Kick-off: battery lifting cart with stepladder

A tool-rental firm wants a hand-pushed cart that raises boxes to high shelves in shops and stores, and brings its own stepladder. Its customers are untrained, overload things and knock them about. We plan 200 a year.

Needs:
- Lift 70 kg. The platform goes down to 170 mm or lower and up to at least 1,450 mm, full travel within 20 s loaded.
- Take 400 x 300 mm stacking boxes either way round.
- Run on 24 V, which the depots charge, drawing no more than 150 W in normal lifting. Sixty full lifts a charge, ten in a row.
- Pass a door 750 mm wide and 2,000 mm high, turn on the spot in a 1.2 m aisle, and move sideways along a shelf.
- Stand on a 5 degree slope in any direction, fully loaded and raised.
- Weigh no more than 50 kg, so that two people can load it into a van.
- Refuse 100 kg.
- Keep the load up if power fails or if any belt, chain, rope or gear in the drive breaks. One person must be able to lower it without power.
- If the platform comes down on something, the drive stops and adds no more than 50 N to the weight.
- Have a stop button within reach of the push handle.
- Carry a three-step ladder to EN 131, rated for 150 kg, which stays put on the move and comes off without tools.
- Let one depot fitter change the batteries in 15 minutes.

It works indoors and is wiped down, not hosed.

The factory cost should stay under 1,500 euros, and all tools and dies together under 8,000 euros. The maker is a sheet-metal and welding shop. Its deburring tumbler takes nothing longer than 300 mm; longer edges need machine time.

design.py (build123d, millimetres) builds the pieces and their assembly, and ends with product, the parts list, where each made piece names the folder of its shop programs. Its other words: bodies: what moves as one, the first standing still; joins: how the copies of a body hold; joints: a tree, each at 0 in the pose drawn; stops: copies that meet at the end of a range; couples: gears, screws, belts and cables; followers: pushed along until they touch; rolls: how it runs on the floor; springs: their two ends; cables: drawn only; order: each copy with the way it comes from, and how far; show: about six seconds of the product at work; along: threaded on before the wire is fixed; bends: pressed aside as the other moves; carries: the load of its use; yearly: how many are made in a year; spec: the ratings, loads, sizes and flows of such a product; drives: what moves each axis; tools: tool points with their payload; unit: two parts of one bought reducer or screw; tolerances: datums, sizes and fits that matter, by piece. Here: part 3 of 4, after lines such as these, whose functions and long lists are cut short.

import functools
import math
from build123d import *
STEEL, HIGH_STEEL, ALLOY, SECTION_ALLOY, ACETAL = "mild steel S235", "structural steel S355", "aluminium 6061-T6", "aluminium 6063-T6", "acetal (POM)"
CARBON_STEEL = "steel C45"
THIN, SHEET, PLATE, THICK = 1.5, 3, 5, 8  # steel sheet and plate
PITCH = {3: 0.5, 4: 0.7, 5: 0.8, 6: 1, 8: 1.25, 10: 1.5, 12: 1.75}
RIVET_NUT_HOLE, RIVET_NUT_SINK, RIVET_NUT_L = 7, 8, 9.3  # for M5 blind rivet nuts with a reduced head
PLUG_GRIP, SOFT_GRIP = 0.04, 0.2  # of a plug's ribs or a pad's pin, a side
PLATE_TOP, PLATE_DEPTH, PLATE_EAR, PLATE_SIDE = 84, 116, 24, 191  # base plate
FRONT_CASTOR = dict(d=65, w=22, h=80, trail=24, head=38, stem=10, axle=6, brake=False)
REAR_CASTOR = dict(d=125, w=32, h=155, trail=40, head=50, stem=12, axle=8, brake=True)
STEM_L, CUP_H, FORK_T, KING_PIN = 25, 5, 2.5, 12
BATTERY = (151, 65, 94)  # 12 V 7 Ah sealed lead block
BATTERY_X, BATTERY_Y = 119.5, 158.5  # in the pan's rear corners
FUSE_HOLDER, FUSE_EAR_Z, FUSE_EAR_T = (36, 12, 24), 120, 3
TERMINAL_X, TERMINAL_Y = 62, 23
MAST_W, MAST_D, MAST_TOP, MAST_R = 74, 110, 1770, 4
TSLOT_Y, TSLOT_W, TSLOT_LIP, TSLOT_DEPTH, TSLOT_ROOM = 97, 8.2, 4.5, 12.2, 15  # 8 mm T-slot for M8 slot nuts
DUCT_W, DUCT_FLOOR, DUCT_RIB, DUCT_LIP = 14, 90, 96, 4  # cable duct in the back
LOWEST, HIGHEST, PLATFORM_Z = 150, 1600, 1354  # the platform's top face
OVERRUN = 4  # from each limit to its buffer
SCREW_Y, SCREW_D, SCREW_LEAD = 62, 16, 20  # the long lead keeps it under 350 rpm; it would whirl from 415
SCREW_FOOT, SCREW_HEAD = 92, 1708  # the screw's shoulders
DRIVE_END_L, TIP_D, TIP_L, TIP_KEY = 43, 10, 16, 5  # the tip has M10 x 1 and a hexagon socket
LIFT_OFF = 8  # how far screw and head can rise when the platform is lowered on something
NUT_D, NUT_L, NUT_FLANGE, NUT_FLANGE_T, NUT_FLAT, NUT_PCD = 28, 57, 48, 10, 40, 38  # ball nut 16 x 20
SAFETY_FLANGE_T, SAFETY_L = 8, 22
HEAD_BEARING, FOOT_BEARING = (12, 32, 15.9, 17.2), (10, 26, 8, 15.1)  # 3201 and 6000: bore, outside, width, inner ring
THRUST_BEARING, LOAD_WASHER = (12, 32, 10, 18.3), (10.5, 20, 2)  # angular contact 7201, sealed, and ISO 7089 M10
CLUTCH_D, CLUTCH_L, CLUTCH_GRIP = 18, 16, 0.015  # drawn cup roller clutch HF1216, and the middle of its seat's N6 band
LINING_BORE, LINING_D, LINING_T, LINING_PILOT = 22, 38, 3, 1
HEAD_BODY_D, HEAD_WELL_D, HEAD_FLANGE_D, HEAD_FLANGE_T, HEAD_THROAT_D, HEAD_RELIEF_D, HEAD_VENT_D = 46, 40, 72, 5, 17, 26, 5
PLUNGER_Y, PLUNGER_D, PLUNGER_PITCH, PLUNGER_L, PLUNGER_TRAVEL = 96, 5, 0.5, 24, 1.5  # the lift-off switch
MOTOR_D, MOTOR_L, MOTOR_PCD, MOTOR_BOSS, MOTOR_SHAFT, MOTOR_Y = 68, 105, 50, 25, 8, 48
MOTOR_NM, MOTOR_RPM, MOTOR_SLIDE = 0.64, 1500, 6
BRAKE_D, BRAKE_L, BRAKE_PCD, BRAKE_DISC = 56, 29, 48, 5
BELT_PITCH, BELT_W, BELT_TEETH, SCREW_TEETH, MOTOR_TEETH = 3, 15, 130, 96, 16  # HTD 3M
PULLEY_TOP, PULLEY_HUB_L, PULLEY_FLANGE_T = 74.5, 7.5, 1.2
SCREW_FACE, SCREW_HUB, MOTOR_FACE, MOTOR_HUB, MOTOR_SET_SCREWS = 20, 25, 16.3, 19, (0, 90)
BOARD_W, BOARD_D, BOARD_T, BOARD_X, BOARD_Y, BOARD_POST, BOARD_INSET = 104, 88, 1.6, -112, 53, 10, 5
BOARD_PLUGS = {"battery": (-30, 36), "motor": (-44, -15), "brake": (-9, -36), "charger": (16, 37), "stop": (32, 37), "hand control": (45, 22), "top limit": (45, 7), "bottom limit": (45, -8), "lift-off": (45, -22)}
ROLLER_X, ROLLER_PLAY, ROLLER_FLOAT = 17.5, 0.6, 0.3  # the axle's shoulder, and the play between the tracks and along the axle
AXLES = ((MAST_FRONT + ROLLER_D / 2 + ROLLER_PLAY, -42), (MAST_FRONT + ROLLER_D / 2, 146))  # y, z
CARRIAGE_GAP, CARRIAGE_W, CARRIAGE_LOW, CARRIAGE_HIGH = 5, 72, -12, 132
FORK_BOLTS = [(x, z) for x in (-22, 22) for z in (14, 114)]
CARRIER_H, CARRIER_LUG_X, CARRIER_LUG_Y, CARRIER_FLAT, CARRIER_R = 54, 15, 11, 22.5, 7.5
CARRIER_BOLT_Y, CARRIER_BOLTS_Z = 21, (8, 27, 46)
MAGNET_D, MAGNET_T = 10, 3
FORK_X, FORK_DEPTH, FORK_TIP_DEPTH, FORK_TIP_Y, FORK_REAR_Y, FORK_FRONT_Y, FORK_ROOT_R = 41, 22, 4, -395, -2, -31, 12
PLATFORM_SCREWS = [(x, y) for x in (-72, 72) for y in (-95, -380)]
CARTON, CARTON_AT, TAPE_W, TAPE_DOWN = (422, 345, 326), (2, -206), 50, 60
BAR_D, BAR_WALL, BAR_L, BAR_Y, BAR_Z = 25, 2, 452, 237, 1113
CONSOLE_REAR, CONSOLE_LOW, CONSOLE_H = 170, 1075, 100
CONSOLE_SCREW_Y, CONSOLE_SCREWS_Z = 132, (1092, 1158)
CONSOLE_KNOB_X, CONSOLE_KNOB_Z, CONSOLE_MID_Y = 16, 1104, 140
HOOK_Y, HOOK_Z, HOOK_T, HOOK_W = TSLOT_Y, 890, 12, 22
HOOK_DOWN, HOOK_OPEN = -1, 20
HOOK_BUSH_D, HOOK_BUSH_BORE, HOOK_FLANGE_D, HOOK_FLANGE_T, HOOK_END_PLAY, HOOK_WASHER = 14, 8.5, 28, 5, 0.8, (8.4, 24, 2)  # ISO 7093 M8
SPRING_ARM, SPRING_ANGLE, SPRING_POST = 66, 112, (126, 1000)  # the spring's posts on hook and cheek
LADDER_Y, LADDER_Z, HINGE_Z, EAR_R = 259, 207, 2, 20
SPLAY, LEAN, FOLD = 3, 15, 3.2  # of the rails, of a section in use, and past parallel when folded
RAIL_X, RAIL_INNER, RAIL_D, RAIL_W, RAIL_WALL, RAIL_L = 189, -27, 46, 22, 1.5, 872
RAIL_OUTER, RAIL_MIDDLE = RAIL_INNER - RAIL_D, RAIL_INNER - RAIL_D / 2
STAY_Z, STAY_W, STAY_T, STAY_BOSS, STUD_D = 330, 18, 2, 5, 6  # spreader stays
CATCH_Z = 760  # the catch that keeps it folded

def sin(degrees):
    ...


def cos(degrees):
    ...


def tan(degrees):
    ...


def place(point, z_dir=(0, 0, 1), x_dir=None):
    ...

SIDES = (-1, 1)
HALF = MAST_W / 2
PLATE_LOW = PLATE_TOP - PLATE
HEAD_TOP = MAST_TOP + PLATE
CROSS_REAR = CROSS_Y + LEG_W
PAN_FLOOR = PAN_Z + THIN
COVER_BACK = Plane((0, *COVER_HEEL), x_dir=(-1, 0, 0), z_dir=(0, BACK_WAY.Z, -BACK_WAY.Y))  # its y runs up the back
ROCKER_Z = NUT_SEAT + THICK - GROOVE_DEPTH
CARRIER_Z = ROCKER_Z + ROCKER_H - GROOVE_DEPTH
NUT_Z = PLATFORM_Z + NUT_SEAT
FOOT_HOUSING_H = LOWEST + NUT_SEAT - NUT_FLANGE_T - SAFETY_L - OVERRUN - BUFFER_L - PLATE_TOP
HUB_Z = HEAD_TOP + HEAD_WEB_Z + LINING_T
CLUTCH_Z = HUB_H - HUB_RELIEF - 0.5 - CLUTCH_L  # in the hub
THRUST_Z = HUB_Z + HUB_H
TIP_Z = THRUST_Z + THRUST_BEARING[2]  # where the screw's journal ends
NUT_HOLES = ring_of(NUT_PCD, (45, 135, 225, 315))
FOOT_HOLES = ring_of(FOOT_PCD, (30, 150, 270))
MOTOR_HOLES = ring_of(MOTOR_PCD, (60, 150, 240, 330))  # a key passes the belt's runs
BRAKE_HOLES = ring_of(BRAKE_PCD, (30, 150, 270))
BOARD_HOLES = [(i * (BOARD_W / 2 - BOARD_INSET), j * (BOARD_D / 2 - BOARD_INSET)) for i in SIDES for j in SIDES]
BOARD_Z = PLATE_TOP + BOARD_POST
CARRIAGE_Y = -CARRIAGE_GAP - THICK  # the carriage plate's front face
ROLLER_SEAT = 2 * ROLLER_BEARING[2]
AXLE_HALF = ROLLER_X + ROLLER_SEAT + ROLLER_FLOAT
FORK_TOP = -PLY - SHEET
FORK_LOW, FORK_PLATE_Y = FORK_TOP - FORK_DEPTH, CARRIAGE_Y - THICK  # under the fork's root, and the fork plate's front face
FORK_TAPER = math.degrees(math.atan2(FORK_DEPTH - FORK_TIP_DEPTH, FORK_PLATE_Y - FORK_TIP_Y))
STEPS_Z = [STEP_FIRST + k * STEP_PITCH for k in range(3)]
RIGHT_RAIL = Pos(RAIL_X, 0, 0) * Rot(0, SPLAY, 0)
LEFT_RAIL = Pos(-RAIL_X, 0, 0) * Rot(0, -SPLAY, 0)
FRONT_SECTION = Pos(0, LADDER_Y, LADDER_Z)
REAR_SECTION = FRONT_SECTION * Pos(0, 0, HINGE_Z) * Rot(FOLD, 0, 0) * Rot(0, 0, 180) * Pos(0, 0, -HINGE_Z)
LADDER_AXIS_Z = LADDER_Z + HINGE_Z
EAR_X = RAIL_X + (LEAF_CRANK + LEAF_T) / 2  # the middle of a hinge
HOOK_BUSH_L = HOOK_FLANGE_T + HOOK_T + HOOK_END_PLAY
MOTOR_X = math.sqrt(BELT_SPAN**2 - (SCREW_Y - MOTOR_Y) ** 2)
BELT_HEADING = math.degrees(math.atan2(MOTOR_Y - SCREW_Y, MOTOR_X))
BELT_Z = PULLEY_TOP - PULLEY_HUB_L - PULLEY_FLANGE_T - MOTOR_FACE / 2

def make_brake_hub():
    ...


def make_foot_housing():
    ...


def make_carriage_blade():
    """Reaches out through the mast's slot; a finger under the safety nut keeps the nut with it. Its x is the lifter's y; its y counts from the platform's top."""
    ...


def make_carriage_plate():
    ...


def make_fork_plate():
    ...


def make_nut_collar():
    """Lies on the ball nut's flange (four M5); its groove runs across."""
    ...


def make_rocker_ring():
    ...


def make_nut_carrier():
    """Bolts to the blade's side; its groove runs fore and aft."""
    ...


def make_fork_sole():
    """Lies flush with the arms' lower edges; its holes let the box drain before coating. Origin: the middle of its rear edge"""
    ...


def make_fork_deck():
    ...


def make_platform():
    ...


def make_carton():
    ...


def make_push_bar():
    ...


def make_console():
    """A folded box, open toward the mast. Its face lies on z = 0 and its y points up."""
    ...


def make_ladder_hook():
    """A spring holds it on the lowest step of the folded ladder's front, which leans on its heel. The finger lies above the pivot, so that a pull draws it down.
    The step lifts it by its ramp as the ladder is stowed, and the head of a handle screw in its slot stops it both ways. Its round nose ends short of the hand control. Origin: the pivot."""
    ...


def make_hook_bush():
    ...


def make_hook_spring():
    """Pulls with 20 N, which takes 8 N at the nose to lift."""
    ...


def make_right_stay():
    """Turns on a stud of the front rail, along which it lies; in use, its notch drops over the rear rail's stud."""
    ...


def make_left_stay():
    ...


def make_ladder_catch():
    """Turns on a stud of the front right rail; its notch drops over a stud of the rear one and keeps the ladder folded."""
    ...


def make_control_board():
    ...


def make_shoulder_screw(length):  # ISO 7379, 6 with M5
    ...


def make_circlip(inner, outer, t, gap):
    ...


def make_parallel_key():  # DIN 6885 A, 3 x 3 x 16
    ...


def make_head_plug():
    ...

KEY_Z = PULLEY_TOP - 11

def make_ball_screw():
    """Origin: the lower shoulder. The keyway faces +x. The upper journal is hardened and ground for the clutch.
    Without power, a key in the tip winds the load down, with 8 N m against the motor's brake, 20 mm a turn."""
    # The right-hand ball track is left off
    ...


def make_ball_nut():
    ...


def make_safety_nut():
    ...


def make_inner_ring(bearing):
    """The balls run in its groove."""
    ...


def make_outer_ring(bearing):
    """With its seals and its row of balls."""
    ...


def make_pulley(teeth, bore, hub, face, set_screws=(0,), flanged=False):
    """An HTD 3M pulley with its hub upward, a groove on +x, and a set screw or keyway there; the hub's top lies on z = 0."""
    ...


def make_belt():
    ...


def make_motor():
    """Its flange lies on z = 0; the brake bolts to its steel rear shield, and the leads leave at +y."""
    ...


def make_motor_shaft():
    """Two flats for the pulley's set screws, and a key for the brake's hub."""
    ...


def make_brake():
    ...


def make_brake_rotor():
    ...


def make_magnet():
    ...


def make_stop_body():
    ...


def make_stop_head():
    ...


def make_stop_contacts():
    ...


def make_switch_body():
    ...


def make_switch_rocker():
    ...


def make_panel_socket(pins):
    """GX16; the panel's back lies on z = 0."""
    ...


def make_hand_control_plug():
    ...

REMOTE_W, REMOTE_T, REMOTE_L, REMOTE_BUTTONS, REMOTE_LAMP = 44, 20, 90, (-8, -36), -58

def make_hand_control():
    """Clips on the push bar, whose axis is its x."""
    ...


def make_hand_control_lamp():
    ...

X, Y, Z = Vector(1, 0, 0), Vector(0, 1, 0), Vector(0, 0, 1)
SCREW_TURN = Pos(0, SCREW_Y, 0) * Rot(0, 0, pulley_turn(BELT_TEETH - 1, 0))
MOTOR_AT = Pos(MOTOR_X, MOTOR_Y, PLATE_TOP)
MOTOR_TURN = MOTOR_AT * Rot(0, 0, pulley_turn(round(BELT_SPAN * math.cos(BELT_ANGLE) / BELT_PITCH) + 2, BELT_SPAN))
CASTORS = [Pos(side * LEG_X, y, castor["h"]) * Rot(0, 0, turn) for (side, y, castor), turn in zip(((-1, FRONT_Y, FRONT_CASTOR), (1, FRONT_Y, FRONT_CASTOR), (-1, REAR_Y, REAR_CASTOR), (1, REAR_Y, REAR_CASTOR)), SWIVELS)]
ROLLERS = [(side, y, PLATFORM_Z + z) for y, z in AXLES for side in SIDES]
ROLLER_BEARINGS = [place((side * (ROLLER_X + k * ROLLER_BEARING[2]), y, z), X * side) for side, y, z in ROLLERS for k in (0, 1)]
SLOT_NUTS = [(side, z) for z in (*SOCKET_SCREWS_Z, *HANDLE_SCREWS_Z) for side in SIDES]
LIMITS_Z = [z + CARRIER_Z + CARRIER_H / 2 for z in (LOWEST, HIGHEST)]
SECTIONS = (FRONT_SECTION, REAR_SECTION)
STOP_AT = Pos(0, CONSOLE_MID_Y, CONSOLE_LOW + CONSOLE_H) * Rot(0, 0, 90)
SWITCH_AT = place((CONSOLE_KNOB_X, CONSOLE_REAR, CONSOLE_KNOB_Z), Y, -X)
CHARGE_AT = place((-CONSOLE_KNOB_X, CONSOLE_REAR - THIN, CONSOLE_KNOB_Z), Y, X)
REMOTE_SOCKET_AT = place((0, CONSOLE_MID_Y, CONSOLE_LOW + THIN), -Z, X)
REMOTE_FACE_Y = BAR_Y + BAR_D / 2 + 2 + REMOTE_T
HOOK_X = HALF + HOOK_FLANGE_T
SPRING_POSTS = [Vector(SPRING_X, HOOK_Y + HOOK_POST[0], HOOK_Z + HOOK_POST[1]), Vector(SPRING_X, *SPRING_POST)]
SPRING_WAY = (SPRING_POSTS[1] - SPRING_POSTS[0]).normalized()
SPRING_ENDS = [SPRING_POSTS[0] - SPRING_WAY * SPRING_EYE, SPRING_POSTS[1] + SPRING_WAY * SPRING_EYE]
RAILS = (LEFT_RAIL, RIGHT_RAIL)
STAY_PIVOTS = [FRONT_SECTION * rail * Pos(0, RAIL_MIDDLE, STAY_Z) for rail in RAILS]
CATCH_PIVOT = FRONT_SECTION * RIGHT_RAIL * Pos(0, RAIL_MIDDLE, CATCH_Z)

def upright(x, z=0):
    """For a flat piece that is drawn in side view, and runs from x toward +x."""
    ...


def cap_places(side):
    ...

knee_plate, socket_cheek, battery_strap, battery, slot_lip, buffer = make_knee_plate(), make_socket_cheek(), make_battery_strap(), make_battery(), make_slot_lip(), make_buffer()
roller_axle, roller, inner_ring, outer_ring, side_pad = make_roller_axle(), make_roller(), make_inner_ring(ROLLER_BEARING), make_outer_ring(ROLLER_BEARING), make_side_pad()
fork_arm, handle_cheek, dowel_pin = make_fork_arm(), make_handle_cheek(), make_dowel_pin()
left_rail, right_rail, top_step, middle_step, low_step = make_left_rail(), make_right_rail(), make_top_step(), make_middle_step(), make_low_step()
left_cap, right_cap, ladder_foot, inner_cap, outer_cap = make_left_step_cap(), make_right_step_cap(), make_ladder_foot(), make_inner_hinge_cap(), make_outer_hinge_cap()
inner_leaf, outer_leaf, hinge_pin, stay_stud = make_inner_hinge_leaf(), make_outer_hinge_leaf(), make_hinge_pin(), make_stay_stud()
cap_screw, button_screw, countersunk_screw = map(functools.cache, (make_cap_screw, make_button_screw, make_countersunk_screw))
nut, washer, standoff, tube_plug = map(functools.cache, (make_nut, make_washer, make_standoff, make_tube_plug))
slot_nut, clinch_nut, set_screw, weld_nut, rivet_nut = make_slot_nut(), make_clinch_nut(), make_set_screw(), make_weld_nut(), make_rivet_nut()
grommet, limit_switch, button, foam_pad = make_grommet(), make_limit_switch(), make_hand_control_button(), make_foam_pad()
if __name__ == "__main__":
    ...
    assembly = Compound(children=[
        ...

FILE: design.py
        Pos(0, SCREW_Y, HEAD_TOP + HEAD_FLANGE_T) * make_head_plug(),  # Head plug-1
        Pos(0, SCREW_Y, PLATE_TOP) * make_foot_housing(),  # Foot bearing housing-1
        *[place((x, SCREW_Y + y, PLATE_LOW), -Z) * button_screw(4, 12) for x, y in FOOT_HOLES],  # Foot screw
        *[Pos(0, SCREW_Y, z) * buffer for z in (PLATE_TOP + FOOT_HOUSING_H, PLATFORM_Z + CARRIER_Z + CARRIER_H)],  # Buffer

        SCREW_TURN * Pos(0, 0, SCREW_FOOT) * make_ball_screw(),  # Ball screw-1
        Pos(0, SCREW_Y, SCREW_HEAD) * make_inner_ring(HEAD_BEARING),  # Head bearing inner ring-1
        Pos(0, SCREW_Y, SCREW_HEAD) * make_outer_ring(HEAD_BEARING),  # Head bearing outer ring-1
        Pos(0, SCREW_Y, HUB_Z - LINING_T) * washer(LINING_BORE, LINING_D, LINING_T),  # Brake lining-1
        Pos(0, SCREW_Y, HUB_Z) * make_brake_hub(),  # Brake hub-1
        Pos(0, SCREW_Y, HUB_Z + CLUTCH_Z) * washer(HEAD_BEARING[0] + 0.04, CLUTCH_D, CLUTCH_L),  # Roller clutch-1
        Pos(0, SCREW_Y, THRUST_Z) * make_inner_ring(THRUST_BEARING),  # Thrust bearing inner ring-1
        Pos(0, SCREW_Y, THRUST_Z) * make_outer_ring(THRUST_BEARING),  # Thrust bearing outer ring-1
        Pos(0, SCREW_Y, TIP_Z) * washer(*LOAD_WASHER),  # Load washer-1
        Pos(0, SCREW_Y, TIP_Z + LOAD_WASHER[2]) * nut(TIP_D, 16, 8.4, 3),  # Bearing lock nut-1
        Pos(0, SCREW_Y, SCREW_FOOT - FOOT_BEARING[2]) * make_inner_ring(FOOT_BEARING),  # Foot bearing inner ring-1
        Pos(0, SCREW_Y, SCREW_FOOT - FOOT_BEARING[2]) * make_outer_ring(FOOT_BEARING),  # Foot bearing outer ring-1
        Pos(0, SCREW_Y, SCREW_FOOT - FOOT_BEARING[2] - 1) * make_circlip(9.6, 13.4, 1, 2.4),  # Shaft circlip-1
        SCREW_TURN * place((FOOT_BEARING[0] / 2 - 1.8, 0, KEY_Z), X, Z) * make_parallel_key(),  # Pulley key-1
        SCREW_TURN * Pos(0, 0, PULLEY_TOP) * make_pulley(SCREW_TEETH, FOOT_BEARING[0], SCREW_HUB, SCREW_FACE),  # Screw pulley-1
        SCREW_TURN * place((FOOT_BEARING[0] / 2 + 1.2 + 6, 0, PULLEY_TOP - PULLEY_HUB_L / 2), X) * set_screw,  # Set screw, thread lock-3
        Pos(0, SCREW_Y, BELT_Z - BELT_W / 2) * Rot(0, 0, BELT_HEADING) * make_belt(),  # Timing belt-1
        MOTOR_TURN * Pos(0, 0, PULLEY_TOP - PLATE_TOP) * make_pulley(MOTOR_TEETH, MOTOR_SHAFT, MOTOR_HUB, MOTOR_FACE, MOTOR_SET_SCREWS, flanged=True),  # Motor pulley-1
        *[MOTOR_TURN * Rot(0, 0, turn) * place((MOTOR_SHAFT / 2 - 0.5 + 6, 0, PULLEY_TOP - PLATE_TOP - PULLEY_HUB_L / 2), X) * set_screw for turn in MOTOR_SET_SCREWS],  # Set screw, thread lock
        MOTOR_AT * make_motor(),  # Lift motor-1
        MOTOR_TURN * make_motor_shaft(),  # Motor shaft-1
        *[MOTOR_AT * Pos(x, y, -PLATE - 1) * washer(5.3, 10, 1) for x, y in MOTOR_HOLES],  # Washer M5
        *[MOTOR_AT * place((x, y, -PLATE - 1), -Z) * button_screw(5, 12) for x, y in MOTOR_HOLES],  # Motor screw, thread lock
        MOTOR_AT * Pos(0, 0, MOTOR_L) * make_brake(),  # Brake-1
        MOTOR_TURN * Pos(0, 0, MOTOR_L) * make_brake_rotor(),  # Brake rotor-1
        *[MOTOR_AT * Pos(x, y, MOTOR_L + BRAKE_L) * cap_screw(3, 35) for x, y in BRAKE_HOLES],  # Brake screw, thread lock
        Pos(BOARD_X, BOARD_Y, BOARD_Z) * make_control_board(),  # Control board-1
        *[Pos(BOARD_X + x, BOARD_Y + y, PLATE_TOP) * standoff(3, BOARD_POST, 6, 5.5) for x, y in BOARD_HOLES],  # Board standoff
        *[Pos(BOARD_X + x, BOARD_Y + y, BOARD_Z + BOARD_T) * button_screw(3, 6) for x, y in BOARD_HOLES],  # Board screw

        upright(-THICK / 2, PLATFORM_Z) * make_carriage_blade(),  # Carriage blade-1
        place((0, -CARRIAGE_GAP, PLATFORM_Z), -Y, X) * make_carriage_plate(),  # Carriage plate-1
        *[place((0, y, PLATFORM_Z + z), X) * roller_axle for y, z in AXLES],  # Roller axle
        *[at * inner_ring for at in ROLLER_BEARINGS],  # Roller inner ring
        *[at * outer_ring for at in ROLLER_BEARINGS],  # Roller outer ring
        *[place((side * ROLLER_X, y, z), X * side) * roller for side, y, z in ROLLERS],  # Roller
        *[place((side * AXLE_HALF, y, z), X * side) * side_pad for side, y, z in ROLLERS],  # Side pad
        Pos(0, SCREW_Y, PLATFORM_Z + CARRIER_Z) * make_nut_carrier(),  # Nut carrier-1
        *[place((-THICK / 2, CARRIER_BOLT_Y, PLATFORM_Z + CARRIER_Z + z), -X) * cap_screw(8, 20) for z in CARRIER_BOLTS_Z],  # Carrier screw, thread lock
        place((0, SCREW_Y + CARRIER_FLAT - MAGNET_T, PLATFORM_Z + CARRIER_Z + CARRIER_H / 2), Y) * make_magnet(),  # Magnet-1
        Pos(0, SCREW_Y, PLATFORM_Z + ROCKER_Z) * make_rocker_ring(),  # Rocker ring-1
        Pos(0, SCREW_Y, NUT_Z) * make_nut_collar(),  # Nut collar-1
        Pos(0, SCREW_Y, NUT_Z) * make_ball_nut(),  # Ball nut-1
        Pos(0, SCREW_Y, NUT_Z - NUT_FLANGE_T) * make_safety_nut(),  # Safety nut-1
        *[place((x, SCREW_Y + y, NUT_Z - NUT_FLANGE_T - SAFETY_FLANGE_T), -Z) * cap_screw(5, 25) for x, y in NUT_HOLES],  # Nut screw, thread lock
        place((0, CARRIAGE_Y, PLATFORM_Z), -Y, X) * make_fork_plate(),  # Fork plate-1
        *[upright(x, PLATFORM_Z) * fork_arm for x in (-FORK_X - THICK, FORK_X)],  # Fork arm
        Pos(0, FORK_PLATE_Y, PLATFORM_Z + FORK_LOW) * Rot(-FORK_TAPER, 0, 0) * Pos(0, -SHEET * tan(FORK_TAPER), 0) * make_fork_sole(),  # Fork sole-1
        Pos(0, 0, PLATFORM_Z + FORK_TOP) * make_fork_deck(),  # Fork deck-1
        *[place((x, y, PLATFORM_Z + FORK_TOP), -Z) * weld_nut for x, y in PLATFORM_SCREWS],  # Weld nut
        *[place((x, FORK_PLATE_Y, PLATFORM_Z + z), -Y) * cap_screw(8, 16) for x, z in FORK_BOLTS],  # Fork screw
        Pos(0, 0, PLATFORM_Z) * make_platform(),  # Platform-1
        *[Pos(x, y, PLATFORM_Z) * countersunk_screw(6, 20) for x, y in PLATFORM_SCREWS],  # Platform screw
        Pos(*CARTON_AT, PLATFORM_Z) * make_carton(),  # Carton-1

        *[upright(x) * handle_cheek for x in (-HALF - SHEET, HALF)],  # Handle cheek
        place((0, BAR_Y, BAR_Z), X) * make_push_bar(),  # Push bar-1
        *[place((side * BAR_L / 2, BAR_Y, BAR_Z), X * side) * tube_plug(BAR_D, BAR_D, BAR_D / 2, BAR_WALL, SOFT_GRIP) for side in SIDES],  # Bar plug
        *[place((side * (HALF + SHEET), TSLOT_Y, z), X * side) * washer(8.4, 16, 1.6) for side, z in SLOT_NUTS[4:]],  # Handle washer
        *[place((side * (HALF + SHEET + 1.6), TSLOT_Y, z), X * side) * cap_screw(8, 16) for side, z in SLOT_NUTS[4:]],  # Handle screw

        place((0, CONSOLE_REAR, CONSOLE_LOW + CONSOLE_H / 2), Y, -X) * make_console(),  # Console-1
        *[place((side * (HALF - THIN), CONSOLE_SCREW_Y, z), X * -side) * clinch_nut for z in CONSOLE_SCREWS_Z for side in SIDES],  # Clinch nut
        *[place((side * (HALF + SHEET), CONSOLE_SCREW_Y, z), X * side) * button_screw(5, 10) for z in CONSOLE_SCREWS_Z for side in SIDES],  # Console screw
        STOP_AT * make_stop_body(),  # Emergency stop body-1
        STOP_AT * make_stop_head(),  # Emergency stop head-1
        STOP_AT * Pos(0, 0, -THIN - 6) * washer(22, 29, 6),  # Emergency stop nut-1
        STOP_AT * make_stop_contacts(),  # Emergency stop contacts-1
        SWITCH_AT * make_switch_body(),  # Main switch-1
        SWITCH_AT * make_switch_rocker(),  # Main switch rocker-1
        CHARGE_AT * make_panel_socket(3),  # Charge socket-1
        CHARGE_AT * Pos(0, 0, THIN) * nut(16, 18, 2),  # Charge socket nut-1
        REMOTE_SOCKET_AT * make_panel_socket(4),  # Control socket-1
        REMOTE_SOCKET_AT * Pos(0, 0, THIN) * nut(16, 18, 2),  # Control socket nut-1
        REMOTE_SOCKET_AT * make_hand_control_plug(),  # Control plug-1
        Pos(0, BAR_Y, BAR_Z) * make_hand_control(),  # Hand control-1
        *[place((0, REMOTE_FACE_Y, BAR_Z + z), Y) * button for z in REMOTE_BUTTONS],  # Hand control button
        place((0, REMOTE_FACE_Y, BAR_Z + REMOTE_LAMP), Y) * make_hand_control_lamp(),  # Hand control lamp-1
        upright(HOOK_X) * Pos(HOOK_Y, HOOK_Z) * make_ladder_hook(),  # Ladder hook-1
        place((HALF, HOOK_Y, HOOK_Z), X) * make_hook_bush(),  # Hook bush-1
        place((HALF + HOOK_BUSH_L, HOOK_Y, HOOK_Z), X) * washer(*HOOK_WASHER),  # Hook washer-1
        place((HALF + HOOK_BUSH_L + HOOK_WASHER[2], HOOK_Y, HOOK_Z), X) * cap_screw(8, 30),  # Hook screw-1
        place((HALF + SHEET, *SPRING_POST), X) * make_shoulder_screw(30),  # Cheek spring post-1
        place((HALF, *SPRING_POST), -X) * nut(5, 8, 4.7, 1.5),  # Lock nut-1
        place((HOOK_X + HOOK_T, SPRING_POSTS[0].Y, SPRING_POSTS[0].Z), X) * washer(5.3, 10, 1),  # Washer M5-5
        place((HOOK_X + HOOK_T + 1, SPRING_POSTS[0].Y, SPRING_POSTS[0].Z), X) * make_shoulder_screw(16),  # Hook spring post-1
        place(SPRING_ENDS[0], SPRING_WAY, SPRING_WAY.cross(X)) * make_hook_spring(),  # Hook spring-1

        *[section * LEFT_RAIL * left_rail for section in SECTIONS],  # Left ladder rail
        *[section * RIGHT_RAIL * right_rail for section in SECTIONS],  # Right ladder rail
        *[section * Pos(0, 0, STEPS_Z[0]) * top_step for section in SECTIONS],  # Top step
        *[section * Pos(0, 0, STEPS_Z[1]) * middle_step for section in SECTIONS],  # Middle step
        *[section * Pos(0, 0, STEPS_Z[2]) * low_step for section in SECTIONS],  # Low step
        *[at * left_cap for at in cap_places(-1)],  # Left step cap
        *[at * right_cap for at in cap_places(1)],  # Right step cap
        *[section * rail * Pos(-side * RAIL_W / 2, RAIL_MIDDLE, RAIL_L) * ladder_foot for section in SECTIONS for side, rail in zip(SIDES, RAILS)],  # Ladder foot
        *[section * RIGHT_RAIL * inner_leaf for section in SECTIONS],  # Inner hinge leaf
        *[section * LEFT_RAIL * outer_leaf for section in SECTIONS],  # Outer hinge leaf
        *[section * RIGHT_RAIL * inner_cap for section in SECTIONS],  # Inner hinge cap
        *[section * LEFT_RAIL * outer_cap for section in SECTIONS],  # Outer hinge cap
        *[place((side * EAR_X, LADDER_Y, LADDER_AXIS_Z), X) * hinge_pin for side in SIDES],  # Hinge pin
        *[section * rail * place((0, RAIL_MIDDLE, STAY_Z), X * side) * stay_stud for section in SECTIONS for side, rail in zip(SIDES, RAILS)],  # Stay stud
        *[section * rail * place((0, RAIL_MIDDLE, CATCH_Z), X * side) * stay_stud for section, rail, side in ((FRONT_SECTION, RIGHT_RAIL, 1), (REAR_SECTION, LEFT_RAIL, -1))],  # Catch stud
        STAY_PIVOTS[0] * make_left_stay(),  # Left stay-1
        STAY_PIVOTS[1] * make_right_stay(),  # Right stay-1
        CATCH_PIVOT * make_ladder_catch(),  # Ladder catch-1
    ])


# ======== The product
def copies(name, *numbers):
    return [f"{name}-{n}" for n in numbers]


def upto(name, last, first=1):
    return copies(name, *range(first, last + 1))


def xyz(*vector):
    return [round(v, 4) for v in Vector(*vector)]


def made(material, finish, *names, **words):
    return {name: {"folder": name.lower().replace(" ", "_"), "material": material, "finish": finish, **words} for name in names}


def bought(what, *names, **words):
    return {name: {"bought": what, **words} for name in names}


def unit(what, material, finish, grams, *threads, **words):
    return {"bought": what, "material": material, "finish": finish, "grams": grams, **({"threads": list(threads)} if threads else {}), **words}


def thread(male, d, start, end, pitch=None):
    return {"male": male, "d": d, "pitch": pitch or PITCH[d], "from": xyz(start), "to": xyz(end)}


def standoff_unit(d, length, stud, flats, grams):
    return unit(f"brass standoff M{d} x {length:g}, male-female, stud {stud} long", "brass", "nickel", grams, thread(True, d, (0, 0, 0), (0, 0, -stud)), thread(False, d, (0, 0, length), (0, 0, length - 2 * d)))


def castor_units(end, what, c, grams, tyre):
    return {f"{end} castor head": unit(what, "zinc steel", "zinc steel", grams[0], thread(True, c["stem"], (0, 0, 0), (0, 0, STEM_L))),
            f"{end} castor fork": unit(what, "zinc steel", "zinc steel", grams[1]), f"{end} castor wheel": unit(what, "rubber", tyre, grams[2])}


def pulley_unit(teeth, bore, hub, grams, kind, set_screws=(0,)):
    z = -PULLEY_HUB_L / 2
    return unit(f"timing pulley HTD 3M, {teeth} teeth, {kind}, bore {bore}", "aluminium 6061", "aluminium", grams,
                *[thread(False, 3, (hub / 2 * cos(a), hub / 2 * sin(a), z), (bore / 2 * cos(a), bore / 2 * sin(a), z)) for a in set_screws])


def shoulder_screw_unit(length, grams):
    return unit(f"shoulder screw 6 x {length}, M5, ISO 7379, 12.9", "alloy steel 12.9", "blackened steel", grams, thread(True, 5, (0, 0, -2.4), (0, 0, -9.5)))


def parts_of(what, material, finish, grams):
    """Pieces of one bought unit, with the grams of each."""
    return {name: unit(what, material, finish, mass) for name, mass in grams.items()}


GREY, SLATE, BLUE = "#727f8a paint", "#39414e", "#4d73c3 plastic"
BALL_SCREW = f"ball screw and nut {SCREW_D} x {SCREW_LEAD}, thread {SCREW_HEAD - SCREW_FOOT} long, 5.4 kN, with safety nut"
MOTOR = f"brushed DC motor 24 V 100 W, {MOTOR_RPM} rpm, {MOTOR_NM} N m, 6.2 A, S2 10 min, rear shaft, EMC suppressed"
BRAKE = "spring-applied brake 1 N m, 24 V, bore 8, 56 x 29"
STOP = "emergency stop 22 mm, 30 mm mushroom head, twist release, 2 NC, 24 V 3 A"
ROCKER = "snap-in rocker switch 20 mm round, on-off, 24 V 10 A"
REMOTE = "hand control with two push buttons and a battery lamp, 24 V, bar clip and coiled lead"
PLUNGER_SWITCH = "plunger switch M5 x 0.5, normally open, 1.5 mm travel, 24 V 20 mA"
LADDER = "double-sided aluminium stepladder, 3 steps, 0.85 m, steel hinges, stays and closing catch, 150 kg, EN 131"
CHARGE_SOCKET, CONTROL_SOCKET = (f"GX16 panel socket with its nut, {pins} pins, 125 V, {amps} A" for pins, amps in ((3, 7), (4, 5)))
GX_THREAD, GX_NUT = thread(True, 16, (0, 0, 0), (0, 0, 11.5), 1), thread(False, 16, (0, 0, 0), (0, 0, 2), 1)
SCREW_TIP = TIP_Z + TIP_L - SCREW_FOOT

PIECES = {
    **made(STEEL, GREY, "Base plate", "Knee plate", "Castor seat", "Castor bush", "Cross member", "Socket cheek", "Rear panel", "Handle cheek", "Console", "Fork plate", "Fork deck", "Fork sole"),
    **made(HIGH_STEEL, GREY, "Front leg", "Leg riser", "Rear leg", "Fork arm"),
    **made(STEEL, "#4a4e54 paint", "Push bar"),
    **made(STEEL, "#2c313a paint", "Pan", "Head plate"),
    **made(STEEL, "zinc steel", "Battery strap", "Carriage plate", "Roller axle", "Nut collar", "Hook bush"),
    **made(HIGH_STEEL, "zinc steel", "Carriage blade"),
    **made("ABS", SLATE + " plastic", "Left cover", "Right cover"),
    **made("plywood", "plywood", "Platform", "Ladder tray"),
    **made(SECTION_ALLOY, "aluminium", "Mast"),
    **made(ALLOY, "aluminium", "Foot bearing housing", "Nut carrier"),
    **made(CARBON_STEEL, "blackened steel", "Head bearing housing", "Brake hub", "Rocker ring"),
    **made("rubber EPDM", "black rubber", "Buffer"),
    **made("PVC", "grey plastic", "Lower duct cover", "Upper duct cover"),
    **made(ACETAL, "white plastic", "Roller", "Side pad"),
    **made(ACETAL, "black plastic", "Ladder hook"),
    **made("spring steel", "zinc steel", "Hook spring"),
    **made("FR4", "green", "Control board"),

    **bought("ISO4762 M8x30", "Hook screw", finish="blackened steel"),
    **bought("ISO4762 M8x20", "Carrier screw, thread lock"),
    **bought("ISO4762 M8x16", "Mast screw", "Fork screw"),
    **bought("ISO4762 M8x16", "Handle screw", finish="blackened steel"),
    **bought("ISO4762 M5x25", "Nut screw, thread lock"),
    **bought("ISO4762 M3x35", "Brake screw, thread lock"),
    **bought("ISO7380 M6x20", "Port screw"),
    **bought("ISO7380 M5x12", "Motor screw, thread lock", "Pan rear screw"),
    **bought("ISO7380 M5x10", "Pan screw", "Console screw"),
    **bought("ISO7380 M4x12", "Foot screw"),
    **bought("ISO7380 M4x8", "Cover screw"),
    **bought("ISO7380 M3x6", "Board screw"),
    **bought("ISO10642 M6x20", "Platform screw"),
    **bought("ISO10642 M6x20", "Head screw", finish="blackened steel"),
    **bought("ISO10642 M5x25", "Tray screw", finish="zinc steel"),
    **bought("ISO4026 M3x6", "Set screw, thread lock"),
    **bought("ISO2338 5x20", "Head pin"),
    **bought("ISO10511 M10", "Castor nut"),
    **bought("ISO7040 M5", "Lock nut", "Fuse holder nut"),
    **bought("ISO10511 M10x1", "Bearing lock nut"),
    **bought("CLINCH M5", "Clinch nut"),
    **bought("ISO7089 M10", "Load washer"),
    **bought("ISO7089 M8", "Handle washer", finish="blackened steel"),
    **bought("ISO7089 M5", "Washer M5"),
    **bought("MAGNET 10x3", "Magnet"),
    **bought("BEARING 6000", "Foot bearing inner ring", "Foot bearing outer ring"),
    **parts_of("double-row angular contact ball bearing 3201 2RS, 12 x 32 x 15.9", "bearing steel 100Cr6", "steel", {"Head bearing inner ring": 15, "Head bearing outer ring": 43}),
    **bought("BEARING 6900", "Roller inner ring", "Roller outer ring"),
    **parts_of("angular contact ball bearing 7201 B 2RS, sealed, 12 x 32 x 10, 7.4 kN", "bearing steel 100Cr6", "steel", {"Thrust bearing inner ring": 11, "Thrust bearing outer ring": 26}),
    "Roller clutch": unit("drawn cup roller clutch HF1216, 12 x 18 x 16, 12 N m", "bearing steel 100Cr6", "steel", 11),
    "Brake lining": unit(f"friction washer {LINING_BORE} x {LINING_D} x {LINING_T}, moulded brake lining, friction 0.3, 250 C", "resin-bonded friction lining", "black linings", 4.5),
    "Hook washer": unit("large or penny washer ISO7093 M8, 24 x 2, zinc steel", "mild steel", "zinc steel", 6.2),
    "Hook spring post": shoulder_screw_unit(16, 7.2),
    "Cheek spring post": shoulder_screw_unit(30, 10.3),
    "Slot nut": unit("T-slot nut for profile, slot 8, M8, drop-in with ball, steel", "mild steel", "zinc steel", 12.6, thread(False, 8, (0, 0, 1.2), (0, 0, -6.4))),
    "Rivet nut": unit("blind rivet nut M5, reduced head, sheet 0.5-3, steel", "zinc steel", "zinc steel", 1.6, thread(False, 5, (0, 0, 5.5 - RIVET_NUT_L), (0, 0, -RIVET_NUT_L)), set=True),
    "Weld nut": unit("hexagon weld nut M6, DIN 929, steel", STEEL, GREY, 2.8, thread(False, 6, (0, 0, -0.5), (0, 0, 5))),
    "Shaft circlip": unit("shaft circlip DIN 471 10 x 1, groove 9.6 x 1.1", "spring steel", "blackened steel", 0.4, flexible=True),
    "Pulley key": unit("parallel key DIN6885 A 3 x 3 x 16, steel C45", "steel C45", "steel", 1.1),
    "Board standoff": standoff_unit(3, BOARD_POST, 6, 5.5, 2.2),
    "Pan standoff": standoff_unit(5, PLATE_LOW - PAN_FLOOR, 8, 8, 15),
    "Leg plug": unit("ribbed end plug for tube 50 x 30 x 2", "polyethylene", "black plastic", 9.5),
    "Bar plug": unit("ribbed rubber bar-end plug for round tube 25 x 2", "rubber", "black rubber", 3.5),
    "Head plug": unit(f"push-in plug for a {HEAD_WELL_D} mm bore", "polyethylene", "black plastic", 3.2, flexible=True),
    "Grommet": unit("oval rubber grommet 26 x 18, panel 5", "rubber", "black rubber", 1),
    "Slot lip": unit("self-adhesive pile strip 4.8 x 2.5, by the metre", "felt", "#5d6368 fabric", 6),
    **parts_of(LADDER, SECTION_ALLOY, "aluminium", {"Left ladder rail": 303, "Right ladder rail": 303, "Top step": 294, "Middle step": 321, "Low step": 349}),
    **parts_of(LADDER, "steel", "zinc steel", {"Inner hinge leaf": 77, "Outer hinge leaf": 78, "Hinge pin": 8, "Stay stud": 3, "Catch stud": 3, "Left stay": 82, "Right stay": 82, "Ladder catch": 24}),
    **parts_of(LADDER, "PP", BLUE, {"Left step cap": 5, "Right step cap": 5, "Inner hinge cap": 8, "Outer hinge cap": 9}),
    **parts_of(LADDER, "rubber", "#3a6f8c rubber", {"Ladder foot": 17}),
    **castor_units("Front", "swivel castor, stem or bolt hole 65 x 22, M10 x 25, 80 kg", FRONT_CASTOR, (55, 95, 80), "#9aa8b4 rubber"),
    **castor_units("Rear", "swivel castor, stem or bolt hole 125 x 32, M12 x 25, brake, 100 kg", REAR_CASTOR, (82, 250, 360), "#4a525c rubber"),
    "Ball screw": unit(BALL_SCREW, "hardened shaft steel", "steel", 2360, thread(True, TIP_D, (0, 0, SCREW_TIP - TIP_L + 2), (0, 0, SCREW_TIP), 1)),
    "Ball nut": unit(BALL_SCREW, "bearing steel 100Cr6", "steel", 240),
    "Safety nut": unit(BALL_SCREW, "steel C45", "steel", 120),
    "Screw pulley": pulley_unit(SCREW_TEETH, FOOT_BEARING[0], SCREW_HUB, 345, f"plain, {SCREW_FACE} wide"),
    "Motor pulley": pulley_unit(MOTOR_TEETH, MOTOR_SHAFT, MOTOR_HUB, 11, f"flanged, {BELT_W} mm belt", MOTOR_SET_SCREWS),
    "Timing belt": unit(f"timing belt HTD 3M, 3 mm pitch, {BELT_W} wide, endless, {BELT_TEETH * BELT_PITCH} long, {BELT_TEETH} teeth", "rubber", "black rubber", 12.5, flexible=True),
    "Lift motor": unit(MOTOR, "steel", "black paint", 1490, *[thread(False, 5, (x, y, 0), (x, y, 10)) for x, y in MOTOR_HOLES], *[thread(False, 3, (x, y, MOTOR_L), (x, y, MOTOR_L - 9)) for x, y in BRAKE_HOLES]),
    "Motor shaft": unit(MOTOR, "steel", "steel", 60),
    "Brake": unit(BRAKE, STEEL, "zinc steel", 305),
    "Brake rotor": unit(BRAKE, "steel hub, aluminium disc with linings", "black linings", 25),
    "Battery": unit("sealed lead battery 12 V 7 Ah, 151 x 65 x 94", "ABS", "black plastic", 2100),
    "Battery fuse": unit("in-line blade fuse holder with screw ear and 2.5 mm2 leads, with fuse 30 A 32 V", "pa6", "black plastic", 14),
    "Battery pad": unit("self-adhesive EPDM foam pad 20 x 14 x 3", "foam", "black rubber", 0.15),
    "Limit switch": unit("reed limit switch for a 14 mm slot, normally closed, 30 V 0.5 A", "pa6", "black plastic", 5, thread(False, 3, (0, 0.3, 10), (0, 7.5, 10))),
    "Lift-off switch": unit(PLUNGER_SWITCH, "stainless steel 303", "steel", 3.5, thread(True, PLUNGER_D, (0, 0, -PLATE), (0, 0, -0.5), PLUNGER_PITCH)),
    "Lift-off switch plunger": unit(PLUNGER_SWITCH, "stainless steel 420", "steel", 0.2),
    "Emergency stop body": unit(STOP, "pa6", "yellow plastic", 14, thread(True, 22, (0, 0, -13), (0, 0, -0.5), 1.5)),
    "Emergency stop head": unit(STOP, "pa6", "red plastic", 9),
    "Emergency stop nut": unit(STOP, "pa6", "grey plastic", 4, thread(False, 22, (0, 0, 0), (0, 0, 6), 1.5)),
    "Emergency stop contacts": unit(STOP, "pa6", "grey plastic", 26),
    "Main switch": unit(ROCKER, "pa6", "black plastic", 4.1),
    "Main switch rocker": unit(ROCKER, "pc", "black plastic", 1.6),
    "Charge socket": unit(CHARGE_SOCKET, "zinc alloy, nickel plated", "nickel", 11.6, GX_THREAD),
    "Charge socket nut": unit(CHARGE_SOCKET, "brass, nickel plated", "nickel", 1.4, GX_NUT),
    "Control socket": unit(CONTROL_SOCKET, "zinc alloy, nickel plated", "nickel", 11.8, GX_THREAD),
    "Control socket nut": unit(CONTROL_SOCKET, "brass, nickel plated", "nickel", 1.4, GX_NUT),
    "Control plug": unit("GX aviation plug GX16-4, 4 contacts, 7 mm cable, 200 V, 5 A", "zinc alloy, nickel plated", "nickel", 23.6, thread(False, 16, (0, 0, 4.5), (0, 0, 11.5), 1)),
    "Hand control": unit(REMOTE, "ABS", "dark grey plastic", 90),
    "Hand control button": unit(REMOTE, "ABS", "white plastic", 2),
    "Hand control lamp": unit(REMOTE, "pc", "red plastic", 0.1),
    "Carton": unit("corrugated carton 422 x 345 x 326", "card", "#c9a262 paint", 600, prop=True),
}


def section_copies(k):
    """All that belongs to the ladder's front (1) or rear (2) section."""
    each = ("Left ladder rail", "Right ladder rail", "Top step", "Middle step", "Low step", "Inner hinge leaf", "Outer hinge leaf", "Inner hinge cap", "Outer hinge cap", "Catch stud")
    return [*[f"{name}-{k}" for name in each], *upto("Left step cap", 3 * k, 3 * k - 2), *upto("Right step cap", 3 * k, 3 * k - 2), *upto("Ladder foot", 2 * k, 2 * k - 1), *upto("Stay stud", 2 * k, 2 * k - 1)]


CORNERS = [("front left", "Front", 1, FRONT_CASTOR), ("front right", "Front", 2, FRONT_CASTOR), ("rear left", "Rear", 1, REAR_CASTOR), ("rear right", "Rear", 2, REAR_CASTOR)]
BODIES = {
    "chassis": ["Base plate-1"],
    "carriage": ["Carriage blade-1", "Carriage plate-1", *upto("Roller axle", 2), *upto("Roller inner ring", 8), *upto("Side pad", 4), "Nut carrier-1", *upto("Carrier screw, thread lock", 3), "Magnet-1", "Buffer-2",
                 "Rocker ring-1", "Nut collar-1", "Ball nut-1", "Safety nut-1", *upto("Nut screw, thread lock", 4),
                 "Fork plate-1", *upto("Fork arm", 2), "Fork sole-1", "Fork deck-1", *upto("Weld nut", 4), *upto("Fork screw", 4), "Platform-1", *upto("Platform screw", 4), "Carton-1"],
    "head": ["Head bearing housing-1", *upto("Head pin", 2), "Head plug-1", "Head bearing outer ring-1", "Foot bearing outer ring-1"],
    "screw": ["Ball screw-1", "Head bearing inner ring-1", "Thrust bearing inner ring-1", "Load washer-1", "Bearing lock nut-1", "Foot bearing inner ring-1", "Shaft circlip-1", "Pulley key-1", "Screw pulley-1", "Set screw, thread lock-3"],
    "brake hub": ["Brake hub-1", "Brake lining-1", "Roller clutch-1", "Thrust bearing outer ring-1"],
    "plunger": ["Lift-off switch plunger-1"],
    "rotor": ["Motor shaft-1", "Motor pulley-1", *copies("Set screw, thread lock", 4, 5), "Brake rotor-1"],
    **{f"roller {k}": [f"Roller-{k}", *copies("Roller outer ring", 2 * k - 1, 2 * k)] for k in range(1, 5)},
    **{f"{corner} {part}": [f"{end} castor {part}-{k}"] for corner, end, k, _ in CORNERS for part in ("fork", "wheel")},
    "hook": ["Ladder hook-1", "Washer M5-5", "Hook spring post-1"],
    "ladder front": [*section_copies(1), *upto("Hinge pin", 2)],
    "ladder rear": section_copies(2),
    "left stay": ["Left stay-1"],
    "right stay": ["Right stay-1"],
    "ladder catch": ["Ladder catch-1"],
    "stop head": ["Emergency stop head-1"],
    "rocker": ["Main switch rocker-1"],
    "up button": ["Hand control button-1"],
    "down button": ["Hand control button-2"],
}

# MIG fillets, and projection welds on the weld nuts; frame, fork, carriage and handle are coated after welding. The beads are left off
WELDS = [("Socket cheek-1", "Base plate-1"), ("Socket cheek-2", "Base plate-1"), ("Rear panel-1", "Cross member-1"), ("Carriage plate-1", "Carriage blade-1"),
         ("Fork deck-1", "Fork plate-1"), ("Fork sole-1", "Fork plate-1"), *[(nut, "Fork deck-1") for nut in upto("Weld nut", 4)],
         *[(f"{a}-{k}", b if b[-1].isdigit() else f"{b}-{k}") for k in (1, 2) for a, b in (
             ("Socket cheek", "Cross member-1"), ("Socket cheek", "Rear panel-1"), ("Leg riser", "Base plate-1"), ("Leg riser", "Rear leg"), ("Rear leg", "Cross member-1"), ("Knee plate", "Leg riser"), ("Front leg", "Knee plate"), ("Castor seat", "Front leg"),
             ("Castor bush", "Rear leg"), ("Roller axle", "Carriage blade-1"), ("Fork arm", "Fork plate-1"), ("Fork arm", "Fork deck-1"), ("Fork arm", "Fork sole-1"), ("Handle cheek", "Push bar-1"))]]
# The screw's journals are k5 in their bearings, and the leg plugs' ribs are 0.3 larger than drawn and fold over
# The rear castors' stems, which screw into their bushes, and the mast, fork, handle and hook screws take thread lock; the cover screws, in ABS, take none.
JOINS = [
    *[[a, b, "weld"] for a, b in WELDS],
    *[[f"{a}-{k}", b if b[-1].isdigit() else f"{b}-{k}", "press"] for k in (1, 2) for a, b in (("Leg plug", "Rear leg"), ("Bar plug", "Push bar-1"), ("Clinch nut", "Battery strap"))],
    *[[nut, "Console-1", "press"] for nut in upto("Clinch nut", 6, 3)],
    *[[nut, tube, "stake"] for nut, tube in zip(upto("Rivet nut", 6), [*upto("Rear leg", 2) * 2, "Cross member-1", "Cross member-1"])],
    *[[f"Side pad-{k + 1}", f"Roller axle-{k // 2 + 1}", "press"] for k in range(4)], *[[f"Roller outer ring-{k + 1}", f"Roller-{k // 2 + 1}", "press"] for k in range(8)],
    *[[plug, "Head bearing housing-1", "press"] for plug in ("Head plug-1", *upto("Head pin", 2))], ["Roller clutch-1", "Brake hub-1", "press"], ["Hand control lamp-1", "Hand control-1", "press"],
    *[[f"{bearing} bearing inner ring-1", "Ball screw-1", "press"] for bearing in ("Head", "Thrust", "Foot")],
    ["Buffer-1", "Foot bearing housing-1", "glue"], ["Buffer-2", "Nut carrier-1", "glue"], ["Magnet-1", "Nut carrier-1", "glue"], ["Brake lining-1", "Brake hub-1", "glue"],
    *[[lip, "Mast-1", "glue"] for lip in upto("Slot lip", 2)],
    *[[f"Battery pad-{k + n}", f"{on}-{k}", "glue"] for on, n in (("Socket cheek", 0), ("Battery strap", 2)) for k in (1, 2)],
    ["Lower duct cover-1", "Mast-1", "snap"], ["Upper duct cover-1", "Mast-1", "snap"], ["Main switch-1", "Console-1", "snap"], ["Hand control-1", "Push bar-1", "snap"],
    ["Grommet-1", "Socket cheek-1", "snap"], ["Grommet-2", "Socket cheek-2", "snap"], ["Shaft circlip-1", "Ball screw-1", "snap"],
    ["Carton-1", "Platform-1", "rests"],
]


def joint(name, kind, on, moves, at, axis, travel=None, **words):
    return {"name": name, "type": kind, "on": on, "moves": moves, "at": xyz(at), "axis": xyz(axis), **({"range": travel} if travel else {}), **words}


def heading(location, x, y, z):
    """A direction of a placed piece, as the lifter sees it."""
    return (location * Pos(x, y, z)).position - location.position


LIFT_RANGE = [LOWEST - OVERRUN - PLATFORM_Z, HIGHEST + OVERRUN - PLATFORM_Z]
LADDER_TILT, LADDER_RISE, LADDER_OUT, LADDER_OPEN = 8, 36, 450, 2 * LEAN + FOLD
LADDER_WAY = Vector(0, cos(LADDER_RISE), sin(LADDER_RISE))
CATCH_OPEN = 90
LADDER_OFF = {"hook": HOOK_OPEN, "ladder.turn": LADDER_TILT, "ladder.slide": LADDER_OUT, "ladder catch": CATCH_OPEN}
JOINTS = [
    joint("lift", "slide", "chassis", "carriage", (0, SCREW_Y, NUT_Z), Z, LIFT_RANGE),
    joint("lift-off", "slide", "chassis", "head", (0, SCREW_Y, HEAD_TOP), Z, [0, LIFT_OFF], holds_by="load"),
    joint("screw", "hinge", "head", "screw", (0, SCREW_Y, SCREW_HEAD), Z),
    joint("load brake", "hinge", "head", "brake hub", (0, SCREW_Y, HUB_Z), Z),
    joint("lift-off switch", "slide", "chassis", "plunger", (0, PLUNGER_Y, HEAD_TOP), Z, [0, PLUNGER_TRAVEL]),
    joint("motor", "hinge", "chassis", "rotor", MOTOR_AT.position, Z),
    *[joint(f"roller {k}", "hinge", "carriage", f"roller {k}", (side * (ROLLER_X + ROLLER_SEAT / 2), y, z), X) for k, (side, y, z) in enumerate(ROLLERS, 1)],
    *[joint(f"{corner} swivel", "hinge", "chassis", f"{corner} fork", at.position, Z) for (corner, *_), at in zip(CORNERS, CASTORS)],
    *[joint(f"{corner} wheel", "hinge", f"{corner} fork", f"{corner} wheel", (at * Pos(c["trail"], 0, c["d"] / 2 - c["h"])).position, heading(at, 0, 1, 0)) for (corner, *_, c), at in zip(CORNERS, CASTORS)],
    joint("hook", "hinge", "chassis", "hook", (HOOK_X, HOOK_Y, HOOK_Z), X, [HOOK_DOWN, HOOK_OPEN], holds_by="hand"),
    # The ladder is tipped back in its pockets until its feet are clear of the push bar, and then lifted out
    joint("ladder", "turn-slide", "chassis", "ladder front", (0, LADDER_Y, LADDER_AXIS_Z), LADDER_WAY, {"slide": [0, LADDER_OUT], "turn": [0, LADDER_TILT]}, about=xyz(-X), after={"hook": HOOK_OPEN, "ladder.turn": LADDER_TILT}, loose=True),
    joint("ladder catch", "hinge", "ladder front", "ladder catch", CATCH_PIVOT.position, heading(CATCH_PIVOT, 1, 0, 0), [0, CATCH_OPEN], holds_by="hand"),
    joint("ladder hinge", "hinge", "ladder front", "ladder rear", (0, LADDER_Y, LADDER_AXIS_Z), -X, [0, LADDER_OPEN], after=LADDER_OFF, holds_by=["Ladder catch-1", "Catch stud-2"]),
    *[joint(name, "hinge", "ladder front", name, at.position, heading(at, 1, 0, 0), [0, 90 - LEAN], after={**LADDER_OFF, "ladder hinge": LADDER_OPEN}, holds_by="hand") for name, at in zip(("left stay", "right stay"), STAY_PIVOTS)],
    joint("emergency stop", "slide", "chassis", "stop head", STOP_AT.position, -Z, [0, 5]),
    joint("main switch", "hinge", "chassis", "rocker", SWITCH_AT.position, X, [0, 20]),
    *[joint(name, "slide", "chassis", name, (0, REMOTE_FACE_Y, BAR_Z + z), -Y, [0, 2]) for name, z in zip(("up button", "down button"), REMOTE_BUTTONS)],
]


def cable(d, finish, *corners):
    """A cable along straight runs between corners, bent there to 3.3 diameters."""
    points = [Vector(*corner) for corner in corners]
    ways = [(b - a).normalized() for a, b in zip(points, points[1:])]
    through = [(points[0], ways[0])]
    for point, before, after in zip(points[1:], ways, ways[1:]):
        back = 3.3 * d * tan(before.get_angle(after) / 2)
        through += [(point - before * back, before), (point + after * back, after)]
    return {"d": d, "finish": finish, "through": [["chassis", xyz(point), xyz(way)] for point, way in [*through, (points[-1], ways[-1])]]}


def to_board(plug, y, z, pin=0):
    """Through the left grommet at y, z, and down on that plug of the board."""
    u, v = BOARD_X + BOARD_PLUGS[plug][0] + pin, BOARD_Y + BOARD_PLUGS[plug][1]
    return [(-HALF - PLATE - 12, y, z), (u, v, z), (u, v, BOARD_Z + BOARD_T)]


def down_duct(x, y, start, out_y, out_z):
    """Down the mast's duct at x, y, and out of its open foot toward the left grommet."""
    return [(x, y, start), (x, y, out_z + 26), (x, out_y, out_z)]


TAB_X, TAB_Z, TAB_FRONT, TAB_REAR = BATTERY_X + TERMINAL_X - 4, PAN_FLOOR + BATTERY[2] + 6, BATTERY_Y - TERMINAL_Y, BATTERY_Y + TERMINAL_Y
RECEPTACLE_X = TAB_X - 30  # each battery lead runs straight this far, over its receptacle and the room to pull it
STOP_TERMINALS_Z, SWITCH_TABS_Y, DUCT_Y = CONSOLE_LOW + CONSOLE_H - 47, CONSOLE_REAR - 22, DUCT_RIB + 3.3
RED, BLACK = "red plastic", "black plastic"
CABLES = [
    cable(3.6, BLACK, (-TAB_X, TAB_FRONT, TAB_Z), (-RECEPTACLE_X + 4, TAB_FRONT, TAB_Z), *to_board("battery", TAB_FRONT, TAB_Z, -3.6)[1:]),
    cable(3.6, RED, (TAB_X, TAB_FRONT, TAB_Z), (RECEPTACLE_X, TAB_FRONT, TAB_Z), (HALF + 30, 123, TAB_Z + 5), *to_board("battery", 123, TAB_Z + 5, 3.6)),
    *[cable(3.6, RED, (side * TAB_X, TAB_REAR, TAB_Z), (side * RECEPTACLE_X, TAB_REAR, TAB_Z), (side * FUSE_HOLDER[0] / 2, CROSS_REAR - FUSE_HOLDER[1] / 2, TAB_Z)) for side in SIDES],
    cable(6, BLACK, (MOTOR_X, MOTOR_Y + MOTOR_D / 2 + 3, PLATE_TOP + MOTOR_L - 26), (MOTOR_X, 119.5, 155), *to_board("motor", 119.5, 155)),
    cable(4, RED, (MOTOR_X, MOTOR_Y + BRAKE_D / 2, PLATE_TOP + MOTOR_L + 14), (MOTOR_X, 92, PLATE_TOP + MOTOR_L + 14), (MOTOR_X - 14, 129, 155), *to_board("brake", 129, 155)),
    cable(3, BLACK, (0, DUCT_FLOOR + 4, LIMITS_Z[0] - 15), (0, DUCT_FLOOR + 4, 148), (0, 119, 148), *to_board("bottom limit", 119, 148)),
    cable(3, BLACK, (0, DUCT_FLOOR + 4, LIMITS_Z[1] - 15), (0, DUCT_FLOOR + 4, LIMITS_Z[1] - 30), (0, DUCT_Y, LIMITS_Z[1] - 55), *down_duct(4.3, DUCT_Y, LIMITS_Z[1] - 80, 129, 150), *to_board("top limit", 129, 150)),
    cable(3, BLACK, (0, PLUNGER_Y, HEAD_TOP - PLUNGER_L), (0, PLUNGER_Y, HEAD_TOP - 35), (0, DUCT_Y, HEAD_TOP - 55), *down_duct(-4.3, DUCT_Y, HEAD_TOP - 80, 123, 152), *to_board("lift-off", 123, 152)),
    cable(1.6, RED, (-5, CONSOLE_MID_Y - 5, STOP_TERMINALS_Z), (-5, CONSOLE_MID_Y - 5, STOP_TERMINALS_Z - 10), *down_duct(-1.2, DUCT_Y, STOP_TERMINALS_Z - 10, 124, 156), *to_board("stop", 124, 156, -1.25)),
    cable(1.6, RED, (CONSOLE_KNOB_X, SWITCH_TABS_Y, CONSOLE_KNOB_Z - 3.5), (1.2, 120, CONSOLE_KNOB_Z - 3.5), *down_duct(1.2, DUCT_Y, CONSOLE_KNOB_Z - 3.5, 126, 155), *to_board("stop", 126, 155, 1.25)),
    cable(1.6, RED, (CONSOLE_KNOB_X, SWITCH_TABS_Y, CONSOLE_KNOB_Z + 3.5), (CONSOLE_KNOB_X, CONSOLE_MID_Y - 5, CONSOLE_KNOB_Z + 3.5), (CONSOLE_KNOB_X, CONSOLE_MID_Y - 5, STOP_TERMINALS_Z)),
    cable(4.5, BLACK, (-CONSOLE_KNOB_X, CONSOLE_REAR - THIN - 12, CONSOLE_KNOB_Z), (-2.4, 132, CONSOLE_KNOB_Z), *down_duct(-2.4, 103.5, CONSOLE_KNOB_Z, 121.5, 162), *to_board("charger", 121.5, 162)),
    cable(4.5, BLACK, (0, CONSOLE_MID_Y, CONSOLE_LOW + THIN + 12), (0, CONSOLE_MID_Y, CONSOLE_KNOB_Z + 2), *down_duct(2.4, 103.5, CONSOLE_KNOB_Z + 2, 126.5, 162), *to_board("hand control", 126.5, 162)),
    cable(5, BLACK, (0, CONSOLE_MID_Y, CONSOLE_LOW + THIN - 40), (0, CONSOLE_MID_Y, 985), (0, 200, 945), (0, REMOTE_FACE_Y - REMOTE_T / 2, 985), (0, REMOTE_FACE_Y - REMOTE_T / 2, BAR_Z + BAR_D / 2 + 2 - REMOTE_L)),
]


def put(names, way=None, travel=None, **words):
    return {"put": [names] if isinstance(names, str) else names, **({"from": xyz(way), "travel": travel} if way else {}), **words}


def from_both_sides(name, travel, left=(1,), right=(2,)):
    return [put(copies(name, *left), -X, travel), put(copies(name, *right), X, travel)]


def group(name, first, *steps):
    return {"group": name, "steps": [put(first), *steps]}


ORDER = [
    put("Base plate-1"), put(upto("Socket cheek", 2), Z, 30), put("Rear panel-1", COVER_BACK.z_dir, 60), put("Cross member-1", Y, 70),
    *from_both_sides("Leg riser", 60), put(upto("Rear leg", 2), Y, 90), put(upto("Knee plate", 2), -Y, 20), put(upto("Front leg", 2), -Y, 40), put(upto("Castor seat", 2), -Z, 50), put(upto("Castor bush", 2), Z, 40),
    put(upto("Rivet nut", 4), Z, 15), put(copies("Rivet nut", 5, 6), Y, 15), put(upto("Leg plug", 2), Y, 25), *from_both_sides("Grommet", 15), *from_both_sides("Battery pad", 10),
    *[put([f"{end} castor {part}-{k}" for part in ("head", "fork", "wheel")], -Z, 60) for _, end, k, _ in CORNERS], put(upto("Castor nut", 2), Z, 25),

    # Both radial bearings are pressed on at the bench, each by its inner ring, with the screw in a split clamp beside that journal. The foot housing goes on first, and is then captive on the screw.
    group("foot housing", "Foot bearing housing-1", put("Buffer-1", Z, 15)),
    group("screw", ["Ball screw-1", "Ball nut-1", "Safety nut-1"], put("Nut collar-1", Z, 430), put(upto("Nut screw, thread lock", 4), -Z, 40), put("Rocker ring-1", Z, 430), put("Nut carrier-1", Z, 430), put("Magnet-1", Y, 10),
          put("Buffer-2", Z, 380), put(["Head bearing inner ring-1", "Head bearing outer ring-1"], Z, 80),
          put("@foot housing", -Z, 100), put(["Foot bearing inner ring-1", "Foot bearing outer ring-1"], -Z, 60), put("Shaft circlip-1", -Z, 50)),
    *[group(f"roller {k}", f"Roller-{k}", *[put([f"Roller inner ring-{n}", f"Roller outer ring-{n}"], X * -side, 20) for n in (2 * k, 2 * k - 1)]) for k, (side, *_) in enumerate(ROLLERS, 1)],
    group("carriage", "Carriage blade-1", put("Carriage plate-1", -Y, 20), put(upto("Roller axle", 2), X, 80), *[put(f"@roller {k}", X * side, 30) for k, (side, *_) in enumerate(ROLLERS, 1)],
          *from_both_sides("Side pad", 20, (1, 3), (2, 4)), put("@screw", Y, 50), put(upto("Carrier screw, thread lock", 3), -X, 50)),
    group("head plate", "Head plate-1", put(["Lift-off switch-1", "Lift-off switch plunger-1"], -Z, 15)),
    group("head housing", "Head bearing housing-1", put(upto("Head pin", 2), Z, 25)),
    group("brake hub", "Brake hub-1", put("Roller clutch-1", Z, 45), put("Brake lining-1", -Z, 15)),
    group("mast", "Mast-1", put(upto("Slot lip", 2), -Y, 15), put("Limit switch-1", -Z, 150), put("Limit switch-2", Z, 140), put(upto("Set screw, thread lock", 2), Y, 30),
          put(upto("Slot nut", 4), -Z, 130), put(upto("Slot nut", 9, 5), Z, 910), put("@carriage", Z, MAST_TOP), put("@head plate", Z, 40), put(upto("Head screw", 4), Z, 30), put("@head housing", Z, 80), put("@brake hub", Z, 65),
          put(["Thrust bearing inner ring-1", "Thrust bearing outer ring-1"], Z, 40), put("Load washer-1", Z, 30), put("Bearing lock nut-1", Z, 25), put("Head plug-1", Z, 15)),
    put("@mast", Z, 200), put(upto("Foot screw", 3), -Z, 90), put(upto("Port screw", 4), -Z, 90), *from_both_sides("Mast screw", 30, (1, 3), (2, 4)),
    put("Pulley key-1", heading(SCREW_TURN, 1, 0, 0), 15), put("Screw pulley-1", -Z, 80), put("Set screw, thread lock-3", heading(SCREW_TURN, 1, 0, 0), 50),

    # The endless belt is slipped over both pulleys with the motor slid inward, and then tightened
    group("motor", ["Lift motor-1", "Motor shaft-1"], put(["Brake-1", "Brake rotor-1"], Z, 25), put(upto("Brake screw, thread lock", 3), Z, 45)),
    put("@motor", Z, 200), put(upto("Washer M5", 4), -Z, 80), put(upto("Motor screw, thread lock", 4), -Z, 90), put("Motor pulley-1", -Z, 80),
    put("Set screw, thread lock-4", heading(MOTOR_TURN, 1, 0, 0), 20), put("Set screw, thread lock-5", heading(MOTOR_TURN, 0, 1, 0), 20), put("Timing belt-1", in_place="wound"),
    put(upto("Board standoff", 4), Z, 20), put("Control board-1", path=[[0, 0, 20], [0, -120, 0]]), put(upto("Board screw", 4), Z, 20), put(upto("Pan standoff", 2), -Z, 80),
    *[group(f"strap {k}", f"Battery strap-{k}", put(f"Clinch nut-{k}", Z, 100), put(f"Battery pad-{k + 2}", -Z, 100)) for k in (1, 2)],
    group("pan", "Pan-1", put("Battery fuse-1", Z, 80), put("Pan rear screw-3", Y, 20), put("Fuse holder nut-1", -Y, 20),
          put(upto("Battery", 2), Z, 150), put("@strap 1", -Y, 85), put("@strap 2", -Y, 85), put(copies("Pan screw", 3, 4), -Z, 20)),
    put("@pan", -Z, 190), put(upto("Pan screw", 2), -Z, 60), put(upto("Pan rear screw", 2), Y, 30),
